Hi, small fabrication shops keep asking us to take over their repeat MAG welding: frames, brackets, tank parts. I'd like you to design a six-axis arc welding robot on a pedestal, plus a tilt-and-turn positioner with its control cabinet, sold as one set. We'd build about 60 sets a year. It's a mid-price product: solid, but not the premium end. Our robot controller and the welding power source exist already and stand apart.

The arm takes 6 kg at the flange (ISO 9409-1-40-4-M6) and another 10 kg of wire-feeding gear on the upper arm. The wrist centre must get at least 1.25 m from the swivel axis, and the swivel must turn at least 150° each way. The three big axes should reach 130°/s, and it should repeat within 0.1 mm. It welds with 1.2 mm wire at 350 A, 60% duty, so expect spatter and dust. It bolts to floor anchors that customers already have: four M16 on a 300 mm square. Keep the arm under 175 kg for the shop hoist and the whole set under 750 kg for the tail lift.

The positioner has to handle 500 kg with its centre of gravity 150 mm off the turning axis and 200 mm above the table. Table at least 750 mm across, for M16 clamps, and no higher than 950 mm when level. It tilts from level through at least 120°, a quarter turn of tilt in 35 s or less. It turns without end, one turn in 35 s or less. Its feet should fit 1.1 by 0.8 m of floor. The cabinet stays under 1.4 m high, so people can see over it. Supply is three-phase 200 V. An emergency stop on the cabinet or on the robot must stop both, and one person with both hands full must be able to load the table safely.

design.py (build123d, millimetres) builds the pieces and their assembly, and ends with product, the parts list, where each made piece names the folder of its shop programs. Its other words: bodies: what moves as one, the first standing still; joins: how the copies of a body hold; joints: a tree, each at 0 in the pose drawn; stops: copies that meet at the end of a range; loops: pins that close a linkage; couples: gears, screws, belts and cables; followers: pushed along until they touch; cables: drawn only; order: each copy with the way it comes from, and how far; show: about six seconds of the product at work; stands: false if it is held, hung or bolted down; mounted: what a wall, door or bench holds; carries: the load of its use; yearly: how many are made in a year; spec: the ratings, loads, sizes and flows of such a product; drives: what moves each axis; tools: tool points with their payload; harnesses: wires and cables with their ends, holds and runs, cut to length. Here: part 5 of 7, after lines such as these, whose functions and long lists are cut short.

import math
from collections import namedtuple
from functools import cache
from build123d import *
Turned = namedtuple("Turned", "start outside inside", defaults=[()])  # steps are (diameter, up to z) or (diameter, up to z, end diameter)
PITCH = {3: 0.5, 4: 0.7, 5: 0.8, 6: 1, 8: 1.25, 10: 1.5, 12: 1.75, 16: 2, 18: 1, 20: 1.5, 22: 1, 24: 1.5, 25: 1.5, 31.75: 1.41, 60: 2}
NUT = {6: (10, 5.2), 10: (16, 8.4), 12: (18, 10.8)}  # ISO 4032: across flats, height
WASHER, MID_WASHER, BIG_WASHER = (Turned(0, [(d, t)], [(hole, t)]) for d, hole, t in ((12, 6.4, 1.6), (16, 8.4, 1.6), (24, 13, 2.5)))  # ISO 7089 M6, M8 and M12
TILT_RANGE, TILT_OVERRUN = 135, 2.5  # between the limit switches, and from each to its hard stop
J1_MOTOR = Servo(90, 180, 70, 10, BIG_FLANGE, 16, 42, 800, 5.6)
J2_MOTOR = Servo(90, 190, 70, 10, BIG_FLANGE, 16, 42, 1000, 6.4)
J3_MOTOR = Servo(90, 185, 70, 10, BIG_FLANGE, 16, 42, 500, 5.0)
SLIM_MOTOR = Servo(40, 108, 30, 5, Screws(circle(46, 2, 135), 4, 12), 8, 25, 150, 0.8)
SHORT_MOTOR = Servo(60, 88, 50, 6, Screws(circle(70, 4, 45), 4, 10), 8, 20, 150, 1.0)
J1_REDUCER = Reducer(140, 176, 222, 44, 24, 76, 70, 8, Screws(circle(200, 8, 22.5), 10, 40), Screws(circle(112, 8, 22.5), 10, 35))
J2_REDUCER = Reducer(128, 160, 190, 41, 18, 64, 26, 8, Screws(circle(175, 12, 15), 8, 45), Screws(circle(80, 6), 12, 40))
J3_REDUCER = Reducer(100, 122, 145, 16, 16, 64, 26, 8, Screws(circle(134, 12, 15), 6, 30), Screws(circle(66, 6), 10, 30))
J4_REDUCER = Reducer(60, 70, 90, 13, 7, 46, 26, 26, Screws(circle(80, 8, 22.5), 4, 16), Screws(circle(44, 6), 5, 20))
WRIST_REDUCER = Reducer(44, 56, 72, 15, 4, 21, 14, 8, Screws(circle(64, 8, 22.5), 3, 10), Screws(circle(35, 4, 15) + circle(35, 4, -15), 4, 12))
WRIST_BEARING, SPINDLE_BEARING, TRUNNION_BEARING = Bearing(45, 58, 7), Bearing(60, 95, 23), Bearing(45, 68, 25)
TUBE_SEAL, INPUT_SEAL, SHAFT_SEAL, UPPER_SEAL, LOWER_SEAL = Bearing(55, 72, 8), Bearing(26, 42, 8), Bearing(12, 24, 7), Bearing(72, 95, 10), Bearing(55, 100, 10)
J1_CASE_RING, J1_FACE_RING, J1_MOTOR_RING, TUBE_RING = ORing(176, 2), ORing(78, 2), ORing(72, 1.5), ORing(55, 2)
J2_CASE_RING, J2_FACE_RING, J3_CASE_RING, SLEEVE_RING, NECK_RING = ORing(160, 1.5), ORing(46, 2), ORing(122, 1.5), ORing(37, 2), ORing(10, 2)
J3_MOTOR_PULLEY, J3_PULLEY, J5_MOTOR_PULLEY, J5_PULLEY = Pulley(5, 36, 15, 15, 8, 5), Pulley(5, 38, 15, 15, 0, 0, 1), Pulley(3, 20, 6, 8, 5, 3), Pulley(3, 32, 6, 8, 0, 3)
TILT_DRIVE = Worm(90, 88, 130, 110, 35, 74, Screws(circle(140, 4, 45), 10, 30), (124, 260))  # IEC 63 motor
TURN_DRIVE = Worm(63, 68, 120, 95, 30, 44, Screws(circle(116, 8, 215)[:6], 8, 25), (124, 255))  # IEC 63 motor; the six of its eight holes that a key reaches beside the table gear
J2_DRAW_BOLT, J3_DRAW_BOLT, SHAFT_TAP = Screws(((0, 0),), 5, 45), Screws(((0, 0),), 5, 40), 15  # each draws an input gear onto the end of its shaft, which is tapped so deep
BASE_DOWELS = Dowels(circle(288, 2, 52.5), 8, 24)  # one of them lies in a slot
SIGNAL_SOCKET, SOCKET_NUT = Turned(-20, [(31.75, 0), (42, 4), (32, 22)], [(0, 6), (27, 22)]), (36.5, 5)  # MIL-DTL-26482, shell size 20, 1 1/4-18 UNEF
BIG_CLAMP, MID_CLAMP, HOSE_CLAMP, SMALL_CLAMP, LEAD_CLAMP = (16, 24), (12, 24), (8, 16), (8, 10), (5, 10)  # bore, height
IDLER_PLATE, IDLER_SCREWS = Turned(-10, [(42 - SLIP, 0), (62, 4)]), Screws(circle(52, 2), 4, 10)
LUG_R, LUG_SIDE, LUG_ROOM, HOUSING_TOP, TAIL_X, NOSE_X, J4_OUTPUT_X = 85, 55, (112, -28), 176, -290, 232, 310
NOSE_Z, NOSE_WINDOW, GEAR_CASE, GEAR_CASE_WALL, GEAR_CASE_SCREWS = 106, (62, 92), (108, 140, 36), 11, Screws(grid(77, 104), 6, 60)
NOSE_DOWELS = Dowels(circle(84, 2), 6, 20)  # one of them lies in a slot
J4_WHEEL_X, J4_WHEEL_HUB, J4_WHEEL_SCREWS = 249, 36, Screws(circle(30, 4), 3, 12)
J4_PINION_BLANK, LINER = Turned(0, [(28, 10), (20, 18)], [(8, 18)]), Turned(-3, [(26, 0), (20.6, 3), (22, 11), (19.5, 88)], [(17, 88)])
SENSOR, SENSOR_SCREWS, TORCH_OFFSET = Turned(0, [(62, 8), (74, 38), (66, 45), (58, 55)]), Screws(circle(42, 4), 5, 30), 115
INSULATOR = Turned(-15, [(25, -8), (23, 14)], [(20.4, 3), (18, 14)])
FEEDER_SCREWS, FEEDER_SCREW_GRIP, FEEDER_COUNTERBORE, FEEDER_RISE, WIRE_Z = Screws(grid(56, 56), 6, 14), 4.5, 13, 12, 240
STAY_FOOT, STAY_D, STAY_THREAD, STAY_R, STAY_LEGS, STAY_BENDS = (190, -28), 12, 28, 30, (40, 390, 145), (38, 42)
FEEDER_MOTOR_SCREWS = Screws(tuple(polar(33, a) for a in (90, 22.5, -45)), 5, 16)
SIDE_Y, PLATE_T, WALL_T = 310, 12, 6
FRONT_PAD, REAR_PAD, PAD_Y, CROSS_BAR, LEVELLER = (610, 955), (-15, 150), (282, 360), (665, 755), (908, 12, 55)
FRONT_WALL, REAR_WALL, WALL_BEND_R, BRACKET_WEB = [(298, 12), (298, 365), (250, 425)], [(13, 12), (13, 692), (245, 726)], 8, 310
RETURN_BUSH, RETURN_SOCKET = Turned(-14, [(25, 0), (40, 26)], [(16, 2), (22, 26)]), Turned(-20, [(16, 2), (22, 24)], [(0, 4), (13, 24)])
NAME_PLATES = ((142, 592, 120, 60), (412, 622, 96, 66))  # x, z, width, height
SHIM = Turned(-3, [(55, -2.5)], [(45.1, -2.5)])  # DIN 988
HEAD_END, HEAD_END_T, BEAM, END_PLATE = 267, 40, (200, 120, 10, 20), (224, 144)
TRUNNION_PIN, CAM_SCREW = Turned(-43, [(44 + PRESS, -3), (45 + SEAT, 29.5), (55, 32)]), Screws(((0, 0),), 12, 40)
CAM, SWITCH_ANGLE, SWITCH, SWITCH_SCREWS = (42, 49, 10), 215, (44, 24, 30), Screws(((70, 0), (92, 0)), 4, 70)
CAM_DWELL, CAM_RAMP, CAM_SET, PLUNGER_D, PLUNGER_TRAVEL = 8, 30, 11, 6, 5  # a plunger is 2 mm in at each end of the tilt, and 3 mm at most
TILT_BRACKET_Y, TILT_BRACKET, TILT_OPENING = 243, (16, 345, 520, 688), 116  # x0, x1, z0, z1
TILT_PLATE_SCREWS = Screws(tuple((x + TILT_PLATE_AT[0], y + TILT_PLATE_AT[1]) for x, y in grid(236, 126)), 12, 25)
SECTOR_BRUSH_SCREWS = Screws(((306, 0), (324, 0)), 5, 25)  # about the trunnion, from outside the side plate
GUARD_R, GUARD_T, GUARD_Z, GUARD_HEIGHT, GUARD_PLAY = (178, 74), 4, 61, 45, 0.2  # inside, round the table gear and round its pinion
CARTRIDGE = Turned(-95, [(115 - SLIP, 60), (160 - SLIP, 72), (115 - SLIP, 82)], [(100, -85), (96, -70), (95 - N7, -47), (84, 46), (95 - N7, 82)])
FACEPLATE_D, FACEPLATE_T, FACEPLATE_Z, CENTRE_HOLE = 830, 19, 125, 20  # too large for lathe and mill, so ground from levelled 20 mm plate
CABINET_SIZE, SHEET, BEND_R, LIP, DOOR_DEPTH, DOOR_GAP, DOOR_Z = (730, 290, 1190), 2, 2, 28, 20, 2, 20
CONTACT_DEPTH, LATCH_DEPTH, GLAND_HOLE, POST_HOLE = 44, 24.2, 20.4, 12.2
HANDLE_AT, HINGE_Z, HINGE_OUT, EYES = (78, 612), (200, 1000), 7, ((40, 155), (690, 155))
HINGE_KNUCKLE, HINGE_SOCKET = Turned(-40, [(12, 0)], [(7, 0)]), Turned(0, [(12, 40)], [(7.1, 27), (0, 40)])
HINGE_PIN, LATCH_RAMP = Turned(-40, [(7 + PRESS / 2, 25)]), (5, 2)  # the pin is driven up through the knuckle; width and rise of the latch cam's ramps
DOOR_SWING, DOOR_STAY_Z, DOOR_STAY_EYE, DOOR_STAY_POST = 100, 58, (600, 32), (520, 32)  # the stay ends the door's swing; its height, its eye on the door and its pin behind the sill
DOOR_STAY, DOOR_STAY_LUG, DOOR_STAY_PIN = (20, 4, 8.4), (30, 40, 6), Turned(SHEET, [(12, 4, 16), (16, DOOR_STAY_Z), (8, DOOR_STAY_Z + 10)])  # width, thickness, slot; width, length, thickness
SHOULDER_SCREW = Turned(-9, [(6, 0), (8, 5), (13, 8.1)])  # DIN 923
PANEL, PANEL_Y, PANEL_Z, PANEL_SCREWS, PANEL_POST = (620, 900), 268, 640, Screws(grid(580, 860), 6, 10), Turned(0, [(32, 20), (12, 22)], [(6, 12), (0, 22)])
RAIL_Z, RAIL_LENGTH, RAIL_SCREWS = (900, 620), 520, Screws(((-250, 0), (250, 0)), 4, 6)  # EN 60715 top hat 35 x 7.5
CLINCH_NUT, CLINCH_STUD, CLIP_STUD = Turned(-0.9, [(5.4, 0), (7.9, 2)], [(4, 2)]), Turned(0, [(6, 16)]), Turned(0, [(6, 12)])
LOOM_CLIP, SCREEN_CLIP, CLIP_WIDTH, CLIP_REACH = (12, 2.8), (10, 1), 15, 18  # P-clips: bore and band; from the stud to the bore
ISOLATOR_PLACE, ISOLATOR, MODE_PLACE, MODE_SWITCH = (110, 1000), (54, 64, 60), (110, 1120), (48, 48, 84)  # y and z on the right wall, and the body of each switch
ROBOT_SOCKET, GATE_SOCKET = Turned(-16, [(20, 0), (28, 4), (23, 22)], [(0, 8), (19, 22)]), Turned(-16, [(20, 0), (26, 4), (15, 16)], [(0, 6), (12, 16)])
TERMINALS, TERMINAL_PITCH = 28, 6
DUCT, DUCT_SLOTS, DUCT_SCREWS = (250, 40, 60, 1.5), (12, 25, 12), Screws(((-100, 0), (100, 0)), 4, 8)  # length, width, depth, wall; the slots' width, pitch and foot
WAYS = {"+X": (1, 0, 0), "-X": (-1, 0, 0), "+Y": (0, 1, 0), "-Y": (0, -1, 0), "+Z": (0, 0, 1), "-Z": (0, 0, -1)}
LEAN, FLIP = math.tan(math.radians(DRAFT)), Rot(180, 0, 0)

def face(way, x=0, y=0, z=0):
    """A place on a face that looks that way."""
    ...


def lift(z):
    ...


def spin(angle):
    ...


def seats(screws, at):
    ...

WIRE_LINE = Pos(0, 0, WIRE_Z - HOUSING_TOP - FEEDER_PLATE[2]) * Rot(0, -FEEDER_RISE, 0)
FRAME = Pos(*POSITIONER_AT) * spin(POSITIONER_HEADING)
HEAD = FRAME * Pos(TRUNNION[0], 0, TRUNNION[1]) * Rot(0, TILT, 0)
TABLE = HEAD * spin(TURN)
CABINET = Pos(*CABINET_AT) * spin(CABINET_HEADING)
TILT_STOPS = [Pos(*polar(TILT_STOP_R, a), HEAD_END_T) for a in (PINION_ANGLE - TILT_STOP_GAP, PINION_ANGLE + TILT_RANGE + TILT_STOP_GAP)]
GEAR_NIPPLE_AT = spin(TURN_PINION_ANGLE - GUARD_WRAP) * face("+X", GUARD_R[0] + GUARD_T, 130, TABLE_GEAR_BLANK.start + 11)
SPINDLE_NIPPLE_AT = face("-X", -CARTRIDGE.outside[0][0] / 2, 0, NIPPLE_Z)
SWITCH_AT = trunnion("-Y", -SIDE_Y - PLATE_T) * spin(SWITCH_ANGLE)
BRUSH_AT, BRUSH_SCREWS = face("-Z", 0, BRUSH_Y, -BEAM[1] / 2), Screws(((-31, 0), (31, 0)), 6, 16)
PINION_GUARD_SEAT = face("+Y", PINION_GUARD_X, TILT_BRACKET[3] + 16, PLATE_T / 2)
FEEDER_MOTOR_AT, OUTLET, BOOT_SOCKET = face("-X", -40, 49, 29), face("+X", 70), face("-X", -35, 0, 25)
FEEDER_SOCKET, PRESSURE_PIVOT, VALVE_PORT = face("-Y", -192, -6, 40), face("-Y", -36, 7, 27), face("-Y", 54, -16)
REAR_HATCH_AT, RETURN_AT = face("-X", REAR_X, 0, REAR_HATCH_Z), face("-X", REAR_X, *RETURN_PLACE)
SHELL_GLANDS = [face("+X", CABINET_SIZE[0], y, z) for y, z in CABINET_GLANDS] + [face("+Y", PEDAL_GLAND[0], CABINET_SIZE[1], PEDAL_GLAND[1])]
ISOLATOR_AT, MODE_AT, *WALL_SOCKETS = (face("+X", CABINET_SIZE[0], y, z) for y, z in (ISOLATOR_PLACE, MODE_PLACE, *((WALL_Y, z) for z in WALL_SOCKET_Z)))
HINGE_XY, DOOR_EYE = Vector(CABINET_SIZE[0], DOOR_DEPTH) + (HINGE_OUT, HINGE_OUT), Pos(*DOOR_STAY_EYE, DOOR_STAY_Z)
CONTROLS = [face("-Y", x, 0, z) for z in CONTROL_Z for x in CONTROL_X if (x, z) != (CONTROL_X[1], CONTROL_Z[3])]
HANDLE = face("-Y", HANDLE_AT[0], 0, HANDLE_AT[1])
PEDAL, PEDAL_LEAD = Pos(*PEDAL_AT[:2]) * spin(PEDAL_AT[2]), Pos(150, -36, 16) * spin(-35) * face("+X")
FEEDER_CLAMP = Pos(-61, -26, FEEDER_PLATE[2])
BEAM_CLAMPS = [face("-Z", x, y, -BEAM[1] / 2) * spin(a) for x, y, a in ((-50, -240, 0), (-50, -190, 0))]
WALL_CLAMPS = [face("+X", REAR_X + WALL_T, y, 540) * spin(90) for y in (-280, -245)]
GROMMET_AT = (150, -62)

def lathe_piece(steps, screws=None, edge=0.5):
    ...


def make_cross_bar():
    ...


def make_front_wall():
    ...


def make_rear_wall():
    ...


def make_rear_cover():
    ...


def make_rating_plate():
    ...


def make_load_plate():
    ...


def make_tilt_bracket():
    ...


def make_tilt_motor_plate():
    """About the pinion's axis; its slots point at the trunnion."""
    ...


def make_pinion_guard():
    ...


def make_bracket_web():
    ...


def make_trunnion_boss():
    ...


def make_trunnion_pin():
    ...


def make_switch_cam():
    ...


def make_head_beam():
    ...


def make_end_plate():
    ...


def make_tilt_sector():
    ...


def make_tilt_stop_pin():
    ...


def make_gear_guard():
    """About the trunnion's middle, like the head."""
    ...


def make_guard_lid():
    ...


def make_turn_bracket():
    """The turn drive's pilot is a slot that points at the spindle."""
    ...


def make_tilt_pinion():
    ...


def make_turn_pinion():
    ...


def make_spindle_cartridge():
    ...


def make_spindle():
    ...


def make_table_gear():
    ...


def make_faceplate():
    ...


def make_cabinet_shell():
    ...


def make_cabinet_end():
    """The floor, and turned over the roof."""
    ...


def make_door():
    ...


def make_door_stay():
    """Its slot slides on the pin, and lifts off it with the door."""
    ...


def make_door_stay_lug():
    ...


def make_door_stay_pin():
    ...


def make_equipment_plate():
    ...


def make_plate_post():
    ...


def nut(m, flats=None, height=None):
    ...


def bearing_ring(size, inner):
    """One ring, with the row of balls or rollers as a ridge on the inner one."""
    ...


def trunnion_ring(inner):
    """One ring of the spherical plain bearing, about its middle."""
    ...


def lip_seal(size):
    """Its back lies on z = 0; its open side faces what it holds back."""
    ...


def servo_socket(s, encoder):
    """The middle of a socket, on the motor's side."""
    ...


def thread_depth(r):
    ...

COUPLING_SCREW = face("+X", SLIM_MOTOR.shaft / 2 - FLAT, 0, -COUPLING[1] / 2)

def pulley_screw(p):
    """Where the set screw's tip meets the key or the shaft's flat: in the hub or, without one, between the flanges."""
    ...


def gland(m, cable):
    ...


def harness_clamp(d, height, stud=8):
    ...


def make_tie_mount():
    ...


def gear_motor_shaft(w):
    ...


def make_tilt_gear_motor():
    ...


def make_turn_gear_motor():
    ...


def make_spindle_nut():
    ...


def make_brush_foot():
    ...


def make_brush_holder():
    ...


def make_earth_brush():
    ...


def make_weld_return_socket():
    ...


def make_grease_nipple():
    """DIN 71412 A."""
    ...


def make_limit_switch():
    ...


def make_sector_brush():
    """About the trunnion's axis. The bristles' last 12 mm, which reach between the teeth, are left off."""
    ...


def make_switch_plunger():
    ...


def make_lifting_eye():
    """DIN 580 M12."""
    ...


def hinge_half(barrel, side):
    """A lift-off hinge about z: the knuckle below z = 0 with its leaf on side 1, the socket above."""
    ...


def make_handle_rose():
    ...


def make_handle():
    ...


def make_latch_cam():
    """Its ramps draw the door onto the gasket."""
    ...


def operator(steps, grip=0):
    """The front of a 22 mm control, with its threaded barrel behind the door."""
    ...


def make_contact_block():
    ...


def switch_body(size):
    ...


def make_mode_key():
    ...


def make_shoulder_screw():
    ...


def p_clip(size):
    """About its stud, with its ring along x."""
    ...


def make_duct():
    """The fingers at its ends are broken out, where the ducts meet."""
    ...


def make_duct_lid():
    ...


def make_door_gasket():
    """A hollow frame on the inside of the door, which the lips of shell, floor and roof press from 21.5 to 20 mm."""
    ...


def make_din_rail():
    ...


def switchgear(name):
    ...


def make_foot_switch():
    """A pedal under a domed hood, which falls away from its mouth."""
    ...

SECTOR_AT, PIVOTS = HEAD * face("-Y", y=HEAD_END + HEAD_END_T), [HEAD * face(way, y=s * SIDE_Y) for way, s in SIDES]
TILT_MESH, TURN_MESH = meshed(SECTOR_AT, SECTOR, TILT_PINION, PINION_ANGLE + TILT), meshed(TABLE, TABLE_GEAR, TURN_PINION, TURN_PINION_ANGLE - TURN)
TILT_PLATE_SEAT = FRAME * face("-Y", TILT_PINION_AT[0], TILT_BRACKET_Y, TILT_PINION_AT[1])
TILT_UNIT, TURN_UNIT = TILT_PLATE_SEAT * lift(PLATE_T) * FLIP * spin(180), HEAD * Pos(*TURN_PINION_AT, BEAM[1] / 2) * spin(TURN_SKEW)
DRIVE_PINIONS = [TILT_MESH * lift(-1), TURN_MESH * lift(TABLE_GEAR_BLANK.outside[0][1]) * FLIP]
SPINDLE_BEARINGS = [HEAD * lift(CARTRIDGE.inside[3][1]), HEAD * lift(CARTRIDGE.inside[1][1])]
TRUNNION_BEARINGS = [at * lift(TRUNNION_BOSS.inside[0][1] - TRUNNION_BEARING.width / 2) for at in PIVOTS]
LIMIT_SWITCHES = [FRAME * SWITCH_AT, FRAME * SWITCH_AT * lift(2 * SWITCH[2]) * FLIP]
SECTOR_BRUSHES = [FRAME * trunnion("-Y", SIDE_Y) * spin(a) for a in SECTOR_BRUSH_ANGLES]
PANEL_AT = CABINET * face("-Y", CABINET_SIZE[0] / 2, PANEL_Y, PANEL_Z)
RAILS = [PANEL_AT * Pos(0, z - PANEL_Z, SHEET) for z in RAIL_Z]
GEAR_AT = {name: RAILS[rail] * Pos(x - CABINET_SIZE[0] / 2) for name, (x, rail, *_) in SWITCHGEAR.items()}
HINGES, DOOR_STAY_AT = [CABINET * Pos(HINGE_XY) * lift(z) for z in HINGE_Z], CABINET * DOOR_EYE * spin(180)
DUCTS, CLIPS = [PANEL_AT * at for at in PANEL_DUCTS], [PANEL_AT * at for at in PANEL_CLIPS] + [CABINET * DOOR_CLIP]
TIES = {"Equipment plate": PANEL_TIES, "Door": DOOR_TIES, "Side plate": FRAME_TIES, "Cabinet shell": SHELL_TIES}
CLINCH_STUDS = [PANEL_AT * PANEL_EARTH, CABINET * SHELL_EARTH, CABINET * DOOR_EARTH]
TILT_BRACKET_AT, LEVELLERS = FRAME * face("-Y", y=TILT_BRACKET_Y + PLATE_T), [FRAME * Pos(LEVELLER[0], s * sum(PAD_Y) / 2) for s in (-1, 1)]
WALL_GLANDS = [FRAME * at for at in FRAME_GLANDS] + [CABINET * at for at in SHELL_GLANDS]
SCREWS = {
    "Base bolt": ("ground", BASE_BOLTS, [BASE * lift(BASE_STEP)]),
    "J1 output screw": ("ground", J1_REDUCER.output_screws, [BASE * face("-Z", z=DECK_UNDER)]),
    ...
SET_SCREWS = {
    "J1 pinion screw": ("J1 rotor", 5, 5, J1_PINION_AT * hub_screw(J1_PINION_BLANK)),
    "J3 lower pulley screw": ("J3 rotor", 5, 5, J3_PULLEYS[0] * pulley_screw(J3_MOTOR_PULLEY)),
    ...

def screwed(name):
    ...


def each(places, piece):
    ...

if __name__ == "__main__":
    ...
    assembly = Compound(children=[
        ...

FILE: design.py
        FRAME * Pos(sum(CROSS_BAR) / 2) * make_cross_bar(),  # Cross bar-1
        FRAME * make_front_wall(),  # Front wall-1
        FRAME * make_rear_wall(),  # Rear wall-1
        FRAME * REAR_HATCH_AT * make_rear_cover(),  # Rear cover-1
        FRAME * RETURN_AT * make_weld_return_socket(),  # Weld return socket-1
        FRAME * RETURN_AT * lathe_piece(RETURN_BUSH),  # Return bush-1
        FRAME * RETURN_AT * FLIP * lift(WALL_T) * nut(25, 30, 5),  # Return bush nut-1
        FRAME * face("-Y", NAME_PLATES[0][0], -SIDE_Y - PLATE_T, NAME_PLATES[0][1]) * make_rating_plate(),  # Rating plate-1
        FRAME * face("-Y", NAME_PLATES[1][0], -SIDE_Y - PLATE_T, NAME_PLATES[1][1]) * make_load_plate(),  # Load plate-1
        TILT_BRACKET_AT * make_tilt_bracket(),  # Tilt bracket-1
        TILT_PLATE_SEAT * make_tilt_motor_plate(),  # Tilt motor plate-1
        *each(seats(TILT_PLATE_SCREWS, TILT_PLATE_SEAT * lift(PLATE_T)), lathe_piece(BIG_WASHER, edge=0)),  # Tilt plate washer
        TILT_BRACKET_AT * PINION_GUARD_SEAT * make_pinion_guard(),  # Pinion guard-1
        *each(SECTOR_BRUSHES, make_sector_brush()),  # Sector brush
        FRAME * Pos(TILT_BRACKET[0] + BRACKET_WEB / 2, (SIDE_Y + TILT_BRACKET_Y + PLATE_T) / 2, TILT_BRACKET[2]) * make_bracket_web(),  # Bracket web-1
        *each(PIVOTS, make_trunnion_boss()),  # Trunnion boss
        *each(TRUNNION_BEARINGS, trunnion_ring(True)),  # Trunnion bearing inner
        *each(TRUNNION_BEARINGS, trunnion_ring(False)),  # Trunnion bearing outer
        *each(PIVOTS, lathe_piece(SHIM, edge=0)),  # Trunnion shim
        *each([HEAD * SPINDLE_NIPPLE_AT, HEAD * GEAR_NIPPLE_AT], make_grease_nipple()),  # Grease nipple
        *each(PIVOTS, make_trunnion_pin()),  # Trunnion pin
        *each([PIVOTS[1] * lift(TRUNNION_PIN.outside[-1][1] + k * CAM[2]) * spin(SWITCH_ANGLE + a) for k, a in enumerate((-CAM_SET, TILT_RANGE + CAM_SET))], make_switch_cam()),  # Switch cam
        *each(LIMIT_SWITCHES, make_limit_switch()),  # Limit switch
        *each(LIMIT_SWITCHES, make_switch_plunger()),  # Switch plunger
        TILT_UNIT * make_tilt_gear_motor(),  # Tilt gear motor-1
        TILT_MESH * lift(HEAD_END + HEAD_END_T + PLATE_T - TILT_BRACKET_Y) * FLIP * gear_motor_shaft(TILT_DRIVE),  # Tilt output shaft-1
        DRIVE_PINIONS[0] * make_tilt_pinion(),  # Tilt pinion-1
        HEAD * make_head_beam(),  # Head beam-1
        HEAD * face("-Y", y=-HEAD_END) * make_end_plate(),  # End plate-1
        SECTOR_AT * make_tilt_sector(),  # Tilt sector-1
        *each([SECTOR_AT * at for at in TILT_STOPS], make_tilt_stop_pin()),  # Tilt stop pin
        HEAD * lift(BEAM[1] / 2) * make_turn_bracket(),  # Turn bracket-1
        HEAD * make_gear_guard(),  # Gear guard-1
        HEAD * lift(GUARD_Z + GUARD_HEIGHT) * make_guard_lid(),  # Guard lid-1
        TURN_UNIT * make_turn_gear_motor(),  # Turn gear motor-1
        *each(seats(TURN_DRIVE.screws, TURN_UNIT * lift(PLATE_T)), lathe_piece(MID_WASHER, edge=0)),  # Turn drive washer
        TURN_MESH * lift(BEAM[1] / 2) * gear_motor_shaft(TURN_DRIVE),  # Turn output shaft-1
        DRIVE_PINIONS[1] * make_turn_pinion(),  # Turn pinion-1
        HEAD * make_spindle_cartridge(),  # Spindle cartridge-1
        *each(SPINDLE_BEARINGS, bearing_ring(SPINDLE_BEARING, True)),  # Spindle bearing inner
        *each(SPINDLE_BEARINGS, bearing_ring(SPINDLE_BEARING, False)),  # Spindle bearing outer
        HEAD * lift(CARTRIDGE.outside[-1][1] - UPPER_SEAL.width) * lip_seal(UPPER_SEAL),  # Upper spindle seal-1
        HEAD * lift(CARTRIDGE.start) * lip_seal(LOWER_SEAL),  # Lower spindle seal-1
        TABLE * make_spindle(),  # Spindle-1
        TABLE * lift(CARTRIDGE.inside[1][1] - 11) * make_spindle_nut(),  # Spindle nut-1
        TABLE * make_table_gear(),  # Table gear-1
        TABLE * lift(FACEPLATE_Z) * make_faceplate(),  # Faceplate-1
        HEAD * BRUSH_AT * make_brush_foot(),  # Brush foot-1
        HEAD * BRUSH_AT * make_brush_holder(),  # Brush holder-1
        HEAD * BRUSH_AT * make_earth_brush(),  # Earth brush-1
        *each([HEAD * BEAM_CLAMPS[0], FRAME * WALL_CLAMPS[0]], harness_clamp(*MID_CLAMP)),  # Cable clamp
        FRAME * SWITCH_AT * Pos(*GROMMET_AT) * lathe_piece(Turned(-PLATE_T - 2, [(18, -PLATE_T), (16, 0), (21, 2)], [(10, 2)])),  # Grommet-1
        CABINET * make_cabinet_shell(),  # Cabinet shell-1
        *each([CABINET, CABINET * Pos(CABINET_SIZE[0], 0, CABINET_SIZE[2]) * Rot(0, 180, 0)], make_cabinet_end()),  # Cabinet end
        *each([CABINET * Pos(x, y, CABINET_SIZE[2]) * spin(a) for (x, y), a in zip(EYES, (25, -20))], make_lifting_eye()),  # Lifting eye
        *each([CABINET * face("-Z", x, y, CABINET_SIZE[2] - SHEET) for x, y in EYES], nut(12)),  # Eye nut
        *each(HINGES, hinge_half(HINGE_KNUCKLE, 1)),  # Hinge knuckle
        *each(HINGES, lathe_piece(HINGE_PIN)),  # Hinge pin
        *each(HINGES, hinge_half(HINGE_SOCKET, -1)),  # Hinge socket
        CABINET * make_door(),  # Door-1
        CABINET * make_door_gasket(),  # Door gasket-1
        CABINET * Pos(*DOOR_STAY_POST) * make_door_stay_pin(),  # Door stay pin-1
        CABINET * DOOR_EYE * lift(-DOOR_STAY_LUG[2]) * make_door_stay_lug(),  # Door stay lug-1
        DOOR_STAY_AT * make_door_stay(),  # Door stay-1
        DOOR_STAY_AT * make_shoulder_screw(),  # Door stay screw-1
        CABINET * HANDLE * make_handle_rose(),  # Handle rose-1
        CABINET * HANDLE * make_handle(),  # Handle-1
        CABINET * HANDLE * FLIP * lift(LATCH_DEPTH) * make_latch_cam(),  # Latch cam-1
        CABINET * HANDLE * FLIP * lift(SHEET) * nut(22, 27, 5),  # Handle nut-1
        CABINET * CONTROLS[0] * operator(((26, 12), (26, 17, 16))),  # Pilot lamp-1
        *each([CABINET * CONTROLS[k] for k in (1, 4, 5, 7, 8)], operator(((24, 13),))),  # Black button
        *each([CABINET * CONTROLS[k] for k in (2, 10)], operator(((24, 13),))),  # Red button
        CABINET * CONTROLS[3] * operator(((44, 9), (28, 26))),  # Speed dial-1
        CABINET * CONTROLS[6] * operator(((26, 10),), 20),  # Selector-1
        CABINET * CONTROLS[9] * operator(((22, 16), (40, 26), (40, 31, 26))),  # Emergency stop-1
        *each([CABINET * at * FLIP * lift(SHEET) for at in CONTROLS], make_contact_block()),  # Contact block
        CABINET * ISOLATOR_AT * operator(((56, 14),), 26),  # Isolator handle-1
        CABINET * ISOLATOR_AT * FLIP * lift(SHEET) * switch_body(ISOLATOR),  # Isolator-1
        CABINET * MODE_AT * make_mode_key(),  # Mode key-1
        CABINET * MODE_AT * FLIP * lift(SHEET) * switch_body(MODE_SWITCH),  # Mode switch-1
        *each([CABINET * at for at in WALL_SOCKETS[:2]], lathe_piece(ROBOT_SOCKET)),  # Robot socket
        CABINET * WALL_SOCKETS[2] * lathe_piece(GATE_SOCKET),  # Gate socket-1
        *each(seats(PANEL_SCREWS, PANEL_AT * FLIP), make_plate_post()),  # Plate post
        PANEL_AT * make_equipment_plate(),  # Equipment plate-1
        *each([seat for at in RAILS for seat in seats(RAIL_SCREWS, at * FLIP * lift(SHEET))], lathe_piece(CLINCH_NUT, edge=0)),  # Rail nut
        *each([at * lift(-SHEET) for at in CLINCH_STUDS], lathe_piece(CLINCH_STUD, edge=0)),  # Sheet earth stud
        *each([at * lift(z) for at in CLINCH_STUDS for z in (0, NUT[6][1] + 2)], nut(6)),  # Earth nut
        *each(RAILS, make_din_rail()),  # DIN rail
        *each([seat for at in DUCTS for seat in seats(DUCT_SCREWS, at * FLIP * lift(SHEET))], lathe_piece(CLINCH_NUT, edge=0)),  # Duct nut
        *each(DUCTS, make_duct()),  # Duct
        *each(DUCTS, make_duct_lid()),  # Duct lid
        *each([at * lift(-SHEET) for at in CLIPS], lathe_piece(CLIP_STUD, edge=0)),  # Clip stud
        *each(CLIPS[:2], p_clip(SCREEN_CLIP)),  # Screen clip

        *each(CLIPS[2:], p_clip(LOOM_CLIP)),  # Loom clip
        *each([at * lift(SHEET) for at in CLIPS], nut(6)),  # Clip nut
        GEAR_AT["Breaker"] * switchgear("Breaker"),  # Breaker-1
        GEAR_AT["Contactor"] * switchgear("Contactor"),  # Contactor-1
        GEAR_AT["Second contactor"] * switchgear("Second contactor"),  # Second contactor-1
        GEAR_AT["Power supply"] * switchgear("Power supply"),  # Power supply-1
        GEAR_AT["Control fuse"] * switchgear("Control fuse"),  # Control fuse-1
        GEAR_AT["PLC"] * switchgear("PLC"),  # PLC-1
        GEAR_AT["Safety relay"] * switchgear("Safety relay"),  # Safety relay-1
        GEAR_AT["Guard relay"] * switchgear("Guard relay"),  # Guard relay-1
        GEAR_AT["Tilt inverter"] * switchgear("Tilt inverter"),  # Tilt inverter-1
        GEAR_AT["Turn inverter"] * switchgear("Turn inverter"),  # Turn inverter-1
        GEAR_AT["Earth row"] * switchgear("Earth row"),  # Earth row-1
        GEAR_AT["Terminal row"] * switchgear("Terminal row"),  # Terminal row-1
        *each(WALL_GLANDS[:3] + WALL_GLANDS[5:], gland(20, 10)),  # Cable gland
        *each(WALL_GLANDS[3:5], gland(20, 10)),  # Screen gland
        *each([CABINET * at * FLIP * lift(SHEET) for at in SHELL_GLANDS + WALL_SOCKETS], nut(20, 24, 5)),  # Gland nut
        *each(sum(TIES.values(), []), make_tie_mount()),  # Tie mount
        CABINET * PEDAL * make_foot_switch(),  # Foot switch-1
        *screwed("Base bolt"),  # Base bolt
        *screwed("J1 output screw"),  # J1 output screw
        *screwed("Cable tube screw"),  # Cable tube screw
        *screwed("Socket plate screw"),  # Socket plate screw
        *screwed("Power socket screw"),  # Power socket screw
        *screwed("Battery cover screw"),  # Battery cover screw
        *screwed("Board screw"),  # Board screw
        *screwed("J1 case screw"),  # J1 case screw
        *screwed("J1 motor screw"),  # J1 motor screw
        *screwed("J1 grease plug"),  # J1 grease plug
        *screwed("J2 grease plug"),  # J2 grease plug
        *screwed("J3 grease plug"),  # J3 grease plug
        *screwed("Turret plug"),  # Turret plug
        *screwed("Lower arm plug"),  # Lower arm plug
        *screwed("Elbow housing plug"),  # Elbow housing plug
        *screwed("Forearm plug"),  # Forearm plug
        *screwed("Wrist body plug"),  # Wrist body plug
        *screwed("Guard screw"),  # Guard screw
        *screwed("J2 case screw"),  # J2 case screw
        *screwed("J2 motor screw"),  # J2 motor screw
        *screwed("Carrier screw"),  # Carrier screw
        *screwed("J3 motor screw"),  # J3 motor screw
        *screwed("J2 output screw"),  # J2 output screw
        *screwed("J3 output screw"),  # J3 output screw
        *screwed("Elbow axle screw"),  # Elbow axle screw
        *screwed("Cap screw"),  # Cap screw
        *screwed("Idler screw"),  # Idler screw
        *screwed("Ring screw"),  # Ring screw
        *screwed("Foot cover screw"),  # Foot cover screw
        *screwed("Belt flange screw"),  # Belt flange screw
        *screwed("J2 draw bolt"),  # J2 draw bolt
        *screwed("J3 draw bolt"),  # J3 draw bolt
        *screwed("J6 end screw"),  # J6 end screw
        *screwed("Root bracket screw"),  # Root bracket screw
        *screwed("Wrist bracket screw"),  # Wrist bracket screw
        *screwed("J3 case screw"),  # J3 case screw
        *screwed("Gear case screw"),  # Gear case screw
        *screwed("J4 case screw"),  # J4 case screw
        *screwed("J4 motor screw"),  # J4 motor screw
        *screwed("Hatch screw"),  # Hatch screw
        *screwed("Tail cover screw"),  # Tail cover screw
        *screwed("Feeder plate screw"),  # Feeder plate screw
        *screwed("Feeder screw"),  # Feeder screw
        *screwed("Feeder motor screw"),  # Feeder motor screw
        *screwed("J4 wheel screw"),  # J4 wheel screw
        *screwed("J4 output screw"),  # J4 output screw
        *screwed("J5 case screw"),  # J5 case screw
        *screwed("J5 motor screw"),  # J5 motor screw
        *screwed("Motor plate screw"),  # Motor plate screw
        *screwed("Wrist axle screw"),  # Wrist axle screw
        *screwed("Side cover screw"),  # Side cover screw
        *screwed("J5 output screw"),  # J5 output screw
        *screwed("J6 case screw"),  # J6 case screw
        *screwed("J6 motor screw"),  # J6 motor screw
        *screwed("Horn screw"),  # Horn screw
        *screwed("Flange screw"),  # Flange screw
        *screwed("Sensor screw"),  # Sensor screw
        *screwed("Bracket screw"),  # Bracket screw
        *screwed("Clamp screw"),  # Clamp screw
        *screwed("Neck screw"),  # Neck screw
        *screwed("Tilt drive screw"),  # Tilt drive screw
        *screwed("Tilt plate screw"),  # Tilt plate screw
        *screwed("Sector brush screw"),  # Sector brush screw
        *screwed("Rear cover screw"),  # Rear cover screw
        *screwed("Switch screw"),  # Switch screw
        *screwed("Turn drive screw"),  # Turn drive screw
        *screwed("Cartridge screw"),  # Cartridge screw
        *screwed("Hood screw"),  # Hood screw
        *screwed("Brush screw"),  # Brush screw
        *screwed("Cam screw"),  # Cam screw
        *screwed("Faceplate screw"),  # Faceplate screw
        *screwed("Panel screw"),  # Panel screw
        *screwed("Latch screw"),  # Latch screw
        *screwed("Rail screw"),  # Rail screw
        *screwed("Duct screw"),  # Duct screw
        *screwed("J1 pinion screw"),  # J1 pinion screw
        *screwed("J3 lower pulley screw"),  # J3 lower pulley screw
        *screwed("J4 pinion screw"),  # J4 pinion screw
        *screwed("J5 motor pulley screw"),  # J5 motor pulley screw
        *screwed("J5 pulley screw"),  # J5 pulley screw
        *screwed("J6 motor hub screw"),  # J6 motor hub screw
        *screwed("J6 shaft screw"),  # J6 shaft screw
        *screwed("Tilt pinion screw"),  # Tilt pinion screw
        *screwed("Turn pinion screw"),  # Turn pinion screw
    ])


# ---------------------------------------------------------------- pieces

def point(at, x=0, y=0, z=0):
    return [round(v, 3) for v in (at * Pos(x, y, z)).position]


def way(at, toward="+Z"):
    return [round(v, 6) for v in ((at * Pos(*WAYS.get(toward, toward))).position - at.position).normalized()]


def shift(at, x=0, y=0, z=0):
    return [round(v, 3) for v in (at * Pos(x, y, z)).position - at.position]


def named(text):
    """Copies from "Plate, Pin-2, Nut*4": the first, that one, or all four."""
    copies = []
    for name in text.split(", "):
        name, _, count = name.partition("*")
        copies += [name] if name[0] == "@" or name.rpartition("-")[2].isdigit() else [f"{name}-{k + 1}" for k in range(int(count or 1))]
    return copies


def made(names, material, finish, **more):
    return {name: {"folder": name.lower().replace(" ", "_"), "material": material, "finish": finish, **more} for name in names.split(", ")}


def bought(name, material, finish, grams, *threads, **more):
    return {"bought": name, "material": material, "finish": finish, "grams": grams, **({"threads": list(threads)} if threads else {}), **more}


def thread(m, z0, z1, male=False, at=Pos()):
    return {"male": male, "d": m, "pitch": PITCH[m], "from": point(at, z=z0), "to": point(at, z=z1)}


def tapped(screws, at, depth):
    return [thread(screws.m, 0, -depth, at=seat) for seat in seats(screws, at)]


def servo_pieces(name, s, rpm, most):
    unit, g = f"AC servo motor 200 V {s.watts} W at {rpm} rpm, {most} rpm at most, oil-tight, frame {s.frame}, with 24 V brake and absolute encoder", s.kg * 1000
    sockets = [[thread(24, 2, 12, True, servo_socket(s, k))] * (s.frame > 60) for k in (0, 1)]
    return {f"{name} stator": bought(unit, "steel", BLACK, round(0.56 * g), *sockets[0]), f"{name} brake": bought(unit, "steel", BLACK, round(0.17 * g)),
            f"{name} encoder": bought(unit, "aluminium", BLACK, round(0.05 * g), *sockets[1]), f"{name} rotor": bought(unit, "steel", "bright steel", round(0.22 * g), *tapped(J2_DRAW_BOLT, lift(s.shaft_length), SHAFT_TAP) * (s is J2_MOTOR))}


def reducer_pieces(names, unit, r, grams, *input_threads):
    threads = ([], tapped(r.output_screws, Pos(), thread_depth(r)), input_threads)
    return {name: bought(unit, "bearing steel", "grey steel", g, *t) for name, g, t in zip(names.split(", "), grams, threads)}


def bearing_pieces(name, unit, grams):
    return {f"{name} {ring}": bought(unit, "bearing steel", "bright steel", grams / 2) for ring in ("inner", "outer")}


NAVY, WHITE, BLUE, BEIGE, BLACK = "#14236b paint", "#eeeef2 paint", "#0a64dc paint", "#d8d4c4 paint", "#121114 paint"
FEEDER_UNIT, BRUSH_UNIT = "wire feed gear motor 24 V 60 W with encoder and roll block for 1.2 mm wire", "sprung weld return brush with insulated holder, 400 A"
NOZZLE_UNIT, RETURN_UNIT = "insulated screw-on gas nozzle M18 x 1, 16 mm mouth", "insulated welding cable panel socket 400 A, M10 stud"
COUPLING_UNIT = "Oldham coupling 20 x 23, bores 8, 1.5 N m, 8000 rpm"
TILT_NAME, TURN_NAME = (f"helical worm gear motor 200 V {watts} W with 24 V brake and absolute encoder, {i} to 1, backlash 6 arcmin" for watts, i in ((180, 480), (250, 180)))
HINGE_UNIT, HANDLE_UNIT, SWITCH_UNIT = "weld-on lift-off hinge 12 x 80 with drive-in pin", "key-locking cabinet lever handle with cam, 22 mm", "limit switch 24 V 3 A with sprung plunger and positive-opening break contact"
ISOLATOR_UNIT, MODE_UNIT = "main switch 3-pole 20 A with earth terminal and padlockable handle", "key-operated cam switch 24 V 6 A, three positions, six poles, positive opening"
CONTACTOR, INVERTER = "contactor 3-pole 9 A, 24 V coil, mirror contact", "vector inverter 200 V 400 W, mains filter, torque limit, encoder input, two-channel safe torque off, safe brake output"
DUCT_UNIT = "slotted wiring duct {1} x {2} with lid, {0} long".format(*DUCT)
PIECES = {
    **made("Floor plate, Pedestal tube, Pedestal ring", "mild steel S235", NAVY),
    **made("Socket plate, Battery cover, Foot cover", "steel DC01", NAVY),
    **made("Base", "cast iron", NAVY),
    **made("Turret", "aluminium A356", NAVY),
    **made("Lower arm, Forearm, Side cover, Wrist body, Motor horn", "aluminium A356", WHITE),
    **made("Elbow housing", "aluminium A356", WHITE, threads=[thread(STAY_D, 0, -20, at=Pos(*STAY_FOOT, HOUSING_TOP))]),
    **made("J4 gear case", "aluminium 6061-T6", WHITE, threads=[thread(LINER.outside[2][0], 0, GEAR_CASE_WALL)]),
    **made("Tail cover, Idler plate", "aluminium 6061-T6", WHITE),
    **made("Swivel scale, Hatch cover", "aluminium 5052-H32", WHITE),
    **made("J2 motor plate", "aluminium 6061-T6", NAVY),
    **made("Elbow cap, Torch bracket", "aluminium 6061-T6", BLACK),
    **made("J3 motor carrier, Tool flange", "steel C45", "blackened steel"),
    **made("Tilt stop pin", "alloy steel 42CrMo4", "blackened steel"),
    **made("Stop post", "structural steel S355", "blackened steel"),
    **made("J5 bearing cap", "aluminium 6061-T6", "aluminium"),
    **made("Cable tube, J3 drive shaft, J3 bearing sleeve, J3 input shaft, Elbow axle, J5 input shaft, Wrist axle, J6 bearing sleeve, J6 drive shaft", "steel C45", "steel"),
    **made("J2 washer ring", "wear steel 450 HB", "steel"),
    **made("J3 washer ring", "spring steel", "steel"),
    **made("J1 pinion, J4 wheel, J4 pinion, Tilt pinion, Turn pinion, Table gear", "alloy steel 42CrMo4", "steel"),  # quenched and tempered bar, 30 HRC
    **made("J5 motor plate", "mild steel S235", "zinc steel"),
    **made("Belt flange, Clamp bracket", "steel DC01", "zinc steel"),
    **made("Cable liner", "acetal (POM)", "white plastic", threads=[thread(LINER.outside[2][0], LINER.outside[1][1], GEAR_CASE_WALL, True)]),
    **made("Battery board", "FR4", "green plastic"),
    **made("Torch body, Gas diffuser", "brass C360", "brass"),
    **made("Torch neck", "copper", "copper"),
    **made("Torch sleeve", "phenolic laminate", "#6b4a2a plastic"),
    **made("Feeder plate", "phenolic laminate", "#3a2a1e plastic", threads=[thread(6, 0, -10, at=FEEDER_CLAMP)]),
    **made("Cable stay", "alloy steel 42CrMo4", BLACK, threads=[thread(STAY_D, 0, STAY_THREAD, True, face("+Y"))]),
    **made("Side plate, Front pad, Rear pad, Cross bar, Front wall, Rear wall, Rear cover, Tilt bracket, Tilt motor plate, Bracket web, Trunnion boss, Turn bracket, Gear guard, Guard lid, Pinion guard", "mild steel S235", BLUE),
    **made("Head beam, End plate", "structural steel S355", BLUE),
    **made("Tilt sector", "steel C45", BLUE),
    **made("Rating plate, Load plate", "aluminium 5052-H32", BLACK),
    **made("Trunnion pin, Spindle cartridge, Spindle", "steel C45", "steel"),
    **made("Switch cam", "mild steel S235", "#7d7452 paint"),
    **made("Faceplate", "mild steel S235", "#dcb870 steel"),
    **made("Cabinet shell, Cabinet end, Door", "steel DC01", BEIGE),
    **made("Plate post, Door stay lug, Door stay pin", "mild steel S235", BEIGE),
    **made("Door stay", "mild steel S235", "zinc steel"),
    **made("Equipment plate", "galvanised steel DX51D", "zinc steel"),
    **servo_pieces("J1 motor", J1_MOTOR, 3000, 3600), **servo_pieces("J2 motor", J2_MOTOR, 2400, 3300), **servo_pieces("J3 motor", J3_MOTOR, 3000, 3600),
    **servo_pieces("Wrist motor", SLIM_MOTOR, 4500, 5000), **servo_pieces("J5 motor", SHORT_MOTOR, 4500, 5000),
    **reducer_pieces("J1 reducer case, J1 reducer carrier, J1 centre gear", "hollow cycloidal reducer size 50C, 32.5 to 1, 490 N m, with main bearings and centre gear", J1_REDUCER, (7600, 6000, 2000)),
    **reducer_pieces("J2 reducer case, J2 reducer carrier, J2 input gear", "cycloidal reducer size 40E, 121 to 1, 412 N m, with main bearings and input gear", J2_REDUCER, (4400, 4900, 250)),
    **reducer_pieces("J3 reducer case, J3 reducer carrier, J3 input gear", "cycloidal reducer size 20E, 105 to 1, 167 N m, with main bearings and input gear", J3_REDUCER, (2300, 2400, 180)),
    **reducer_pieces("J4 reducer case, J4 reducer output, J4 wave generator", "strain wave reducer, hollow unit size 20, 50 to 1, 25 N m, with crossed roller bearing", J4_REDUCER, (940, 340, 100),
                     *tapped(J4_WHEEL_SCREWS, face("-Z", z=J4_WHEEL_X + 8 - J4_OUTPUT_X), 6)),
    **reducer_pieces("Wrist reducer case, Wrist reducer output, Wrist wave generator", "strain wave reducer, flat unit size 17, 50 to 1, 16 N m, with crossed roller bearing", WRIST_REDUCER, (268, 145, 17)),
    **bearing_pieces("Hub bearing", "ball bearing 6820-2RS, 100 x 125 x 13", 310), **bearing_pieces("Shaft bearing", "sealed deep groove ball bearing, bore 12, outside 28, 8 wide, clearance C3", 22),
    **bearing_pieces("Elbow bearing", "ball bearing 6008-2RS, 40 x 68 x 15", 190), **bearing_pieces("Wrist bearing", "ball bearing 6809-2RS, 45 x 58 x 7", 40),
    **bearing_pieces("J5 cap bearing", "ball bearing MR148-2RS, 8 x 14 x 4", 2), **bearing_pieces("J5 tip bearing", "ball bearing MR115-2RS, 5 x 11 x 4", 1.5),
    **bearing_pieces("Centre bearing", "open ball bearing 6813, 65 x 85 x 10", 126), **bearing_pieces("J6 bearing", "sealed deep groove ball bearing, bore 10, outside 22, 6 wide, clearance C3", 10),
    **bearing_pieces("Spindle bearing", "taper roller bearing 32012, 60 x 95 x 23", 600), **bearing_pieces("Trunnion bearing", "sealed PTFE-lined spherical plain bearing GE45, 45 x 68 x 32", 410),
    **{name: bought("shaft seal {} x {} x {}".format(*size), "rubber NBR", "black rubber", grams) for name, size, grams in (
        ("J1 lip seal", TUBE_SEAL, 25), ("J2 lip seal", INPUT_SEAL, 12), ("J3 lip seal", SHAFT_SEAL, 4), ("J6 lip seal", SHAFT_SEAL, 4),
        ("Upper spindle seal", UPPER_SEAL, 45), ("Lower spindle seal", LOWER_SEAL, 70))},
    "J3 motor pulley": bought("timing pulley HTD 5M, 36 teeth, 15 mm belt, bore 15 with keyway", "aluminium", "aluminium", 115, thread(5, 0.3, 5.4, at=pulley_screw(J3_MOTOR_PULLEY))),
    "J3 pulley": bought("timing pulley HTD 5M, 38 teeth, 15 mm belt, one flange, bore 15 with keyway", "aluminium", "aluminium", 115),
    "Pulley key": bought("parallel key DIN6885 A 5 x 5 x 12, steel C45", "steel", "bright steel", 2.14),
    "J5 motor pulley": bought("timing pulley HTD 3M, 20 teeth, 6 mm belt, bore 8", "aluminium", "aluminium", 8, thread(3, 1, 5, at=pulley_screw(J5_MOTOR_PULLEY))),
    "J5 pulley": bought("timing pulley HTD 3M, 32 teeth, 6 mm belt, bore 8", "aluminium", "aluminium", 16, thread(3, 1, 10, at=pulley_screw(J5_PULLEY))),
    "J3 belt": bought("timing belt HTD 5M, 15 wide, endless, 1350 long", "rubber", "black rubber", 67, flexible=True),
    "J5 belt": bought("timing belt HTD 3M, 6 wide, endless, 522 long", "rubber", "black rubber", 8, flexible=True),
    "Belt idler": bought("belt idler roller 28 x 18 with M8 stud", "steel", "bright steel", 75, thread(8, IDLER_PLATE.start, 2, True)),
    "Shaft circlip": bought("shaft circlip DIN 471 12 x 1, groove 11.5 x 1.1", "spring steel", "blackened steel", 0.5, flexible=True),
    "J6 circlip": bought("shaft circlip DIN 471 10 x 1, groove 9.6 x 1.1", "spring steel", "blackened steel", 0.4, flexible=True),
    "J6 end washer": bought("large washer ISO7093 M3.5, 11 x 0.8", "mild steel", "zinc steel", 0.5),
    "Coupling hub": bought(COUPLING_UNIT, "aluminium", "aluminium", 5.5, thread(4, 1, 7, at=COUPLING_SCREW)), "Coupling disc": bought(COUPLING_UNIT, "acetal (POM)", "black plastic", 3),
    "Draw bolt seal": bought("flat sealing ring DIN 7603 5 x 9 x 1", "copper", "copper", 0.4),
    "J2 dowel": bought("hardened dowel pin 10 m6 x 30, steel, ISO 8734", "hardened steel, 60 HRC", "ground steel", 18.5),
    "Lug cap": bought("sealing end cap 62 x 7", "rubber NBR", "black rubber", 16),
    "Motor plug": bought("right-angle M23 power plug, 6 pins, 630 V 28 A", "aluminium", BLACK, 70, thread(24, 2, 12)),
    "Encoder plug": bought("right-angle M23 signal plug, 7 pins, 160 V 7 A, with screen clamp", "aluminium", BLACK, 70, thread(24, 2, 12)),
    "Power socket": bought("keyed box receptacle MS3102, insert 36-7, 500 V: 7 pins of size 12 for 23 A and 40 of size 16 for 13 A", "aluminium", "grey steel", 170),
    "Signal socket": bought("keyed jam-nut receptacle, insert 20-41, 41 pins of size 20 for 7.5 A", "aluminium", "grey steel", 55, thread(SIGNAL_SOCKET.outside[0][0], 0, SIGNAL_SOCKET.start, True)),
    "Socket nut": bought("jam nut for a shell 20 receptacle", "aluminium", "grey steel", 5, thread(SIGNAL_SOCKET.outside[0][0], 0, SOCKET_NUT[1])),
    "Gas bulkhead": bought("push-in bulkhead fitting M12 for 6 mm hose", "brass", "brass", 30, thread(12, 0, -22, True)),
    "Stop buffer": bought("urethane buffer sleeve 28 x 22 x 18, 95 Shore A", "TPU", "#b08a2e plastic", 5),
    "Harness clamp": bought("cushioned cable clamp 16 mm on an M6 stud", "steel", "zinc steel", 22, thread(6, 0, -8, True)),
    "Wrist harness clamp": bought("cushioned cable clamp 8 mm on an M6 stud", "steel", "zinc steel", 10, thread(6, 0, -8, True)),
    "Hose clamp": bought("cushioned cable clamp 8 mm on a raised M6 stud", "steel", "zinc steel", 13, thread(6, 0, -8, True)),
    "J6 lead clamp": bought("cushioned cable clamp 5 mm on an M6 stud", "steel", "zinc steel", 9, thread(6, 0, -8, True)),
    "Cable clamp": bought("cushioned cable clamp 12 mm on an M6 stud", "steel", "zinc steel", 16, thread(6, 0, -8, True)),
    "Deck clamp": bought("cushioned cable clamp 8 mm on a raised M6 stud", "steel", "zinc steel", 13, thread(6, 0, -8, True)),
    "Earth stud": bought("earth stud M6 with collar, toothed lock washer and nut", "brass", "brass", 12, thread(6, 0, -8, True)),
    "Tie mount": bought("self-adhesive cable tie mount 25 x 25", "PA6", "white plastic", 2),
    "Grommet": bought("rubber grommet for a 16 mm hole in 12 mm plate", "rubber", "black rubber", 3),
    "Feeder gland": bought("cable gland M20 x 1.5", "PA6", "black plastic", 10, thread(20, 0, -8, True)),
    "Foot gland": bought("cable gland M25 x 1.5", "PA6", "black plastic", 14, thread(25, 0, -8, True)),
    "Conduit gland": bought("conduit cable gland M25 x 1.5", "PA6", "black plastic", 8, thread(25, 0, -8, True)),
    "Cable gland": bought("cable gland M20 x 1.5", "PA6", "black plastic", 10, thread(20, 0, -8, True)),
    "Screen gland": bought("EMC cable gland M20 x 1.5 with a contact spring for the screen", "brass", "nickel", 38, thread(20, 0, -8, True)),
    "Screen clip": bought("bare P-clip for a 10 mm cable's screen, M6", "copper", "tin", 9), "Loom clip": bought("rubber-lined P-clip for a 12 mm loom, M6", "steel", "zinc steel", 12),
    "Duct": bought(DUCT_UNIT, "PVC", "grey plastic", 66), "Duct lid": bought(DUCT_UNIT, "PVC", "grey plastic", 24),
    "Door stay screw": bought("slotted shoulder screw DIN 923 M6, shoulder 8 x 5", "steel", "zinc steel", 7, thread(6, 0, SHOULDER_SCREW.start, True)),
    "Gland nut": bought("gland lock nut M20 x 1.5", "brass", "nickel", 7, thread(20, 0, 5)),
    "Hole plug": bought("sealing end cap 56 x 7", "rubber NBR", "#eeeef2 plastic", 12),
    "Shock sensor": bought("torch shock sensor with 24 V break contact, ISO 9409-1-40-4-M6", "aluminium", BLACK, 550, *tapped(SENSOR_SCREWS, lift(SENSOR.outside[-1][1]), 14)),
    "Contact tip": bought("contact tip M6 for 1.2 mm wire", "copper", "copper", 11, thread(6, 21, 28, True)),
    "Torch boot": bought("torch cable end fitting with boot, 350 A, torch side", "brass", "black rubber", 120, thread(24, 20, 45)),
    "Feeder boot": bought("torch cable end fitting with boot and M8 control socket, 350 A, feeder side", "brass", "black rubber", 380, thread(24, 0, 20)),
    "Gas nozzle": bought(NOZZLE_UNIT, "copper", "copper", 75), "Nozzle insulator": bought(NOZZLE_UNIT, "phenolic laminate", "#3a2a1e plastic", 5, thread(18, INSULATOR.inside[0][1], INSULATOR.inside[1][1])),
    "Neck liner": bought("coiled wire neck liner 4 x 1.6 with nipple", "spring steel", "bright steel", 18, flexible=True),
    "Torch liner": bought("sheathed coiled wire liner 4 x 1.6 with sealing nipple", "spring steel", "bright steel", 20, flexible=True),
    "Neck sleeve": bought("glass-silicone insulating sleeve, bore 16, 1.2 wall, 2.5 kV, 260 C", "silicone", "black rubber", 9, flexible=True),
    "Feeder frame": bought(FEEDER_UNIT, "aluminium", "#8c8768 paint", 1150, thread(24, 0, 20, True, WIRE_LINE * OUTLET), *(thread(8, 0, -10, at=WIRE_LINE * at) for at in (PRESSURE_PIVOT, VALVE_PORT)),
                           *tapped(FEEDER_SCREWS, lift(8), 8)),
    "Feed roll": bought(FEEDER_UNIT, "steel", "bright steel", 280), "Pressure roller": bought(FEEDER_UNIT, "steel", "bright steel", 50),
    "Pressure arm": bought(FEEDER_UNIT, "aluminium", "#2b2724 paint", 170, thread(8, 0, -8, True, PRESSURE_PIVOT)),
    "Feeder motor": bought(FEEDER_UNIT, "steel", "#d8d2bc paint", 2250, *tapped(FEEDER_MOTOR_SCREWS, FEEDER_MOTOR_AT * lift(8) * FLIP, 12)),
    "Gas valve": bought("solenoid gas valve 24 V 4 W with M8 nipple", "brass", "brass", 180, thread(8, 0, -8, True, VALVE_PORT)),
    "Tilt gear motor": bought(TILT_NAME, "cast iron", "#0b46a0 paint", 21000, *tapped(TILT_DRIVE.screws, Pos(), 20)), "Tilt output shaft": bought(TILT_NAME, "steel", "bright steel", 3200),
    "Turn gear motor": bought(TURN_NAME, "cast iron", "#0b46a0 paint", 16500, *tapped(TURN_DRIVE.screws, Pos(), 16)), "Turn output shaft": bought(TURN_NAME, "steel", "bright steel", 1800),
    "Spindle nut": bought("self-locking bearing nut KM12, M60 x 2", "steel", "steel", 170, thread(60, 0, 11)),
    "Brush holder": bought(BRUSH_UNIT, "brass", "brass", 950), "Earth brush": bought(BRUSH_UNIT, "copper graphite", "copper", 370), "Brush foot": bought(BRUSH_UNIT, "phenolic laminate", "#3a2a1e plastic", 22),
    "Weld return socket": bought(RETURN_UNIT, "brass", "brass", 105), "Return bush": bought(RETURN_UNIT, "bakelite", "black plastic", 36, thread(25, 0, RETURN_BUSH.start, True)),
    "Return bush nut": bought("gland lock nut M25 x 1.5", "brass", "nickel", 10, thread(25, 0, 5)),
    "Trunnion shim": bought("shim washer DIN 988 45 x 55 x 0.5", "steel", "bright steel", 3),  # its thickness is picked at assembly
    "Grease nipple": bought("straight lubricating nipple M6 to DIN 71412", "steel", "zinc steel", 3.1, thread(6, 0, -5.5, True)),
    "Limit switch": bought(SWITCH_UNIT, "zinc", "#22262c paint", 86), "Switch plunger": bought(SWITCH_UNIT, "steel", "bright steel", 4),
    "Levelling screw": bought("levelling set screw M12 x 55", "steel", "blackened steel", 42, thread(LEVELLER[1], 0, -LEVELLER[2], True)),
    "Sector brush": bought("wire block brush, 0.3 mm steel wire standing 26 mm out of a 42 x 30 x 12 steel block with two M5 threads in its end", "steel", "bright steel", 140, *tapped(SECTOR_BRUSH_SCREWS, FLIP, 16)),
    "Lifting eye": bought("eye bolt DIN 580 M12", "steel", "blackened steel", 180, thread(12, 0, -20, True)),
    "Hinge knuckle": bought(HINGE_UNIT, "mild steel S235", BEIGE, 32), "Hinge pin": bought(HINGE_UNIT, "steel", "zinc steel", 20), "Hinge socket": bought(HINGE_UNIT, "mild steel S235", BEIGE, 35),
    "Handle rose": bought(HANDLE_UNIT, "zinc", "chrome", 80, thread(22, 0, -14, True)), "Handle": bought(HANDLE_UNIT, "zinc", "#2a2c28 paint", 190, thread(5, -LATCH_DEPTH - 2.8, 9 - LATCH_DEPTH)),
    "Latch cam": bought("latch cam 64 mm, 7 mm square", "steel", "zinc steel", 33),
    "Handle nut": bought("panel nut M22 x 1", "brass", "nickel", 9, thread(22, 0, 5)),
    **{name: bought(f"22 mm {what}", "PC", finish, 25, thread(22, 0, -16, True)) for name, what, finish in (
        ("Pilot lamp", "pilot lamp head 24 V, white", "white plastic"), ("Black button", "push button head, black", "black plastic"), ("Red button", "push button head, red", "#7a2a20 plastic"),
        ("Speed dial", "potentiometer head 10k with dial", "white plastic"), ("Selector", "selector switch head", "black plastic"), ("Emergency stop", "emergency stop head, 40 mm mushroom", "#c8281e plastic"))},
    "Contact block": bought("terminal body for 22 mm controls, 24 V 3 A, with ring nut", "PA6", "dark grey plastic", 30, thread(22, 0, 16)),
    "Isolator": bought(ISOLATOR_UNIT, "PA6", "dark grey plastic", 190, thread(22, 0, 16)), "Isolator handle": bought(ISOLATOR_UNIT, "PC", "#c8281e plastic", 50, thread(22, 0, -16, True)),
    "Mode switch": bought(MODE_UNIT, "PA6", "dark grey plastic", 210, thread(22, 0, 16)), "Mode key": bought(MODE_UNIT, "zinc", "chrome", 70, thread(22, 0, -16, True)),
    "Robot socket": bought("keyed panel socket M23, 17 pins, 160 V 7 A, M20 thread", "brass", "nickel", 60, thread(20, 0, -16, True)),  # the two are keyed differently
    "Gate socket": bought("panel socket M12, 4 pins, 250 V 4 A, M20 thread", "brass", "nickel", 40, thread(20, 0, -16, True)),
    "Door gasket": bought("self-adhesive hollow door gasket 14 x 28, as a frame", "rubber EPDM", "black rubber", 420),
    "DIN rail": bought(f"DIN rail 35 x 7.5 x {RAIL_LENGTH}", "steel", "zinc steel", 180),
    **{name: bought(f"{what}, with DIN rail clip", "PC", "grey plastic", grams) for name, what, grams in (
        ("Breaker", "circuit breaker 3-pole 6 A", 380), ("Contactor", CONTACTOR, 380), ("Second contactor", CONTACTOR, 380), ("Power supply", "power supply 200 V to 24 V 5 A, 30 A for 15 ms to clear a fuse", 500),
        ("PLC", "PLC 24 V, 20 inputs, 12 relay outputs, two RS-485 ports", 550), ("Safety relay", "safety relay 24 V, two channels, monitored reset, five contacts", 330),
        ("Guard relay", "safety relay 24 V, two channels, monitored reset or automatic start, four contacts", 310), ("Earth row", "earth terminal row 10 x 2.5 mm2", 150),
        ("Tilt inverter", INVERTER, 1000), ("Turn inverter", INVERTER, 1000), ("Terminal row", f"terminal block row {TERMINALS} x 2.5 mm2", 340), ("Control fuse", "fuse holder with quick-acting 4 A fuse", 60))},
    "Foot switch": bought("hooded three-position foot switch 24 V 3 A, two enabling contacts and one make contact", "aluminium", BLACK, 1300),
    "Standoff": {"bought": "STANDOFF M3x8"}, "Washer": {"bought": "ISO7089 M6"}, "Bulkhead nut": {"bought": "ISO4032 M12"}, "Eye nut": {"bought": "ISO4032 M12"}, "Stay nut": {"bought": "ISO4032 M12"},
    "Levelling nut": {"bought": "ISO4032 M12"}, "Earth nut": {"bought": "ISO4032 M6"}, "Sheet earth stud": {"bought": "STUD M6x16"}, "Rail nut": {"bought": "CLINCH M4"},
    "Power socket nut": {"bought": "CLINCH M4"}, "Clamp nut": {"bought": "ISO4032 M6"}, "Turn drive washer": {"bought": "ISO7089 M8"},
    "Duct nut": {"bought": "CLINCH M4"}, "Clip stud": {"bought": "STUD M6x12"}, "Clip nut": {"bought": "ISO4032 M6"},
    "Tilt plate washer": {"bought": "ISO7089 M12"}, **{f"{name} dowel": {"bought": f"ISO2338 {pins.d}x{pins.length}"} for name, pins in (("Base", BASE_DOWELS), ("Nose", NOSE_DOWELS))},
    **{f"{name} O-ring": {"bought": f"ORING {ring.bore}x{ring.cord}", "material": "rubber NBR"} for name, ring in (
        ("Tube", TUBE_RING), ("J1 face", J1_FACE_RING), ("J1 case", J1_CASE_RING), ("J1 spigot", J1_MOTOR_RING), ("J2 case", J2_CASE_RING), ("J2 face", J2_FACE_RING), ("J3 case", J3_CASE_RING), ("Sleeve", SLEEVE_RING))},
    "Neck O-ring": {"bought": f"ORING {NECK_RING.bore}x{NECK_RING.cord}", "material": "rubber FKM"},
    **{name: {"bought": f"{(kind or ['ISO4762'])[0]} M{s.m}x{s.length}", "finish": "blackened steel"} for name, (_, s, _, *kind) in SCREWS.items()},
    **{name: {"bought": f"ISO4026 M{m}x{length}"} for name, (_, m, length, _) in SET_SCREWS.items()},
}


# ---------------------------------------------------------------- bodies, joins and joints

def fixed_half(name, k=1):
    return ", ".join(f"{name} {part}-{k}" for part in ("stator", "brake", "encoder"))


def screws_on(body):
    return [copy for name, (on, s, faces, *_) in SCREWS.items() if on == body for copy in named(f"{name}*{len(faces) * len(s.points)}")] + [f"{name}-1" for name, (on, *_) in SET_SCREWS.items() if on == body]


TIE_COPIES = {on: [f"Tie mount-{k + 1}" for k, under in enumerate(name for name, places in TIES.items() for _ in places) if under == on] for on in TIES}
PANEL_TIE_COPIES, DOOR_TIE_COPIES, FRAME_TIE_COPIES, SHELL_TIE_COPIES = (", ".join(copies) for copies in TIE_COPIES.values())
PLUG_COPIES = [f"{kind} plug-{k}" for k in (1, 2, 3) for kind in ("Motor", "Encoder")]
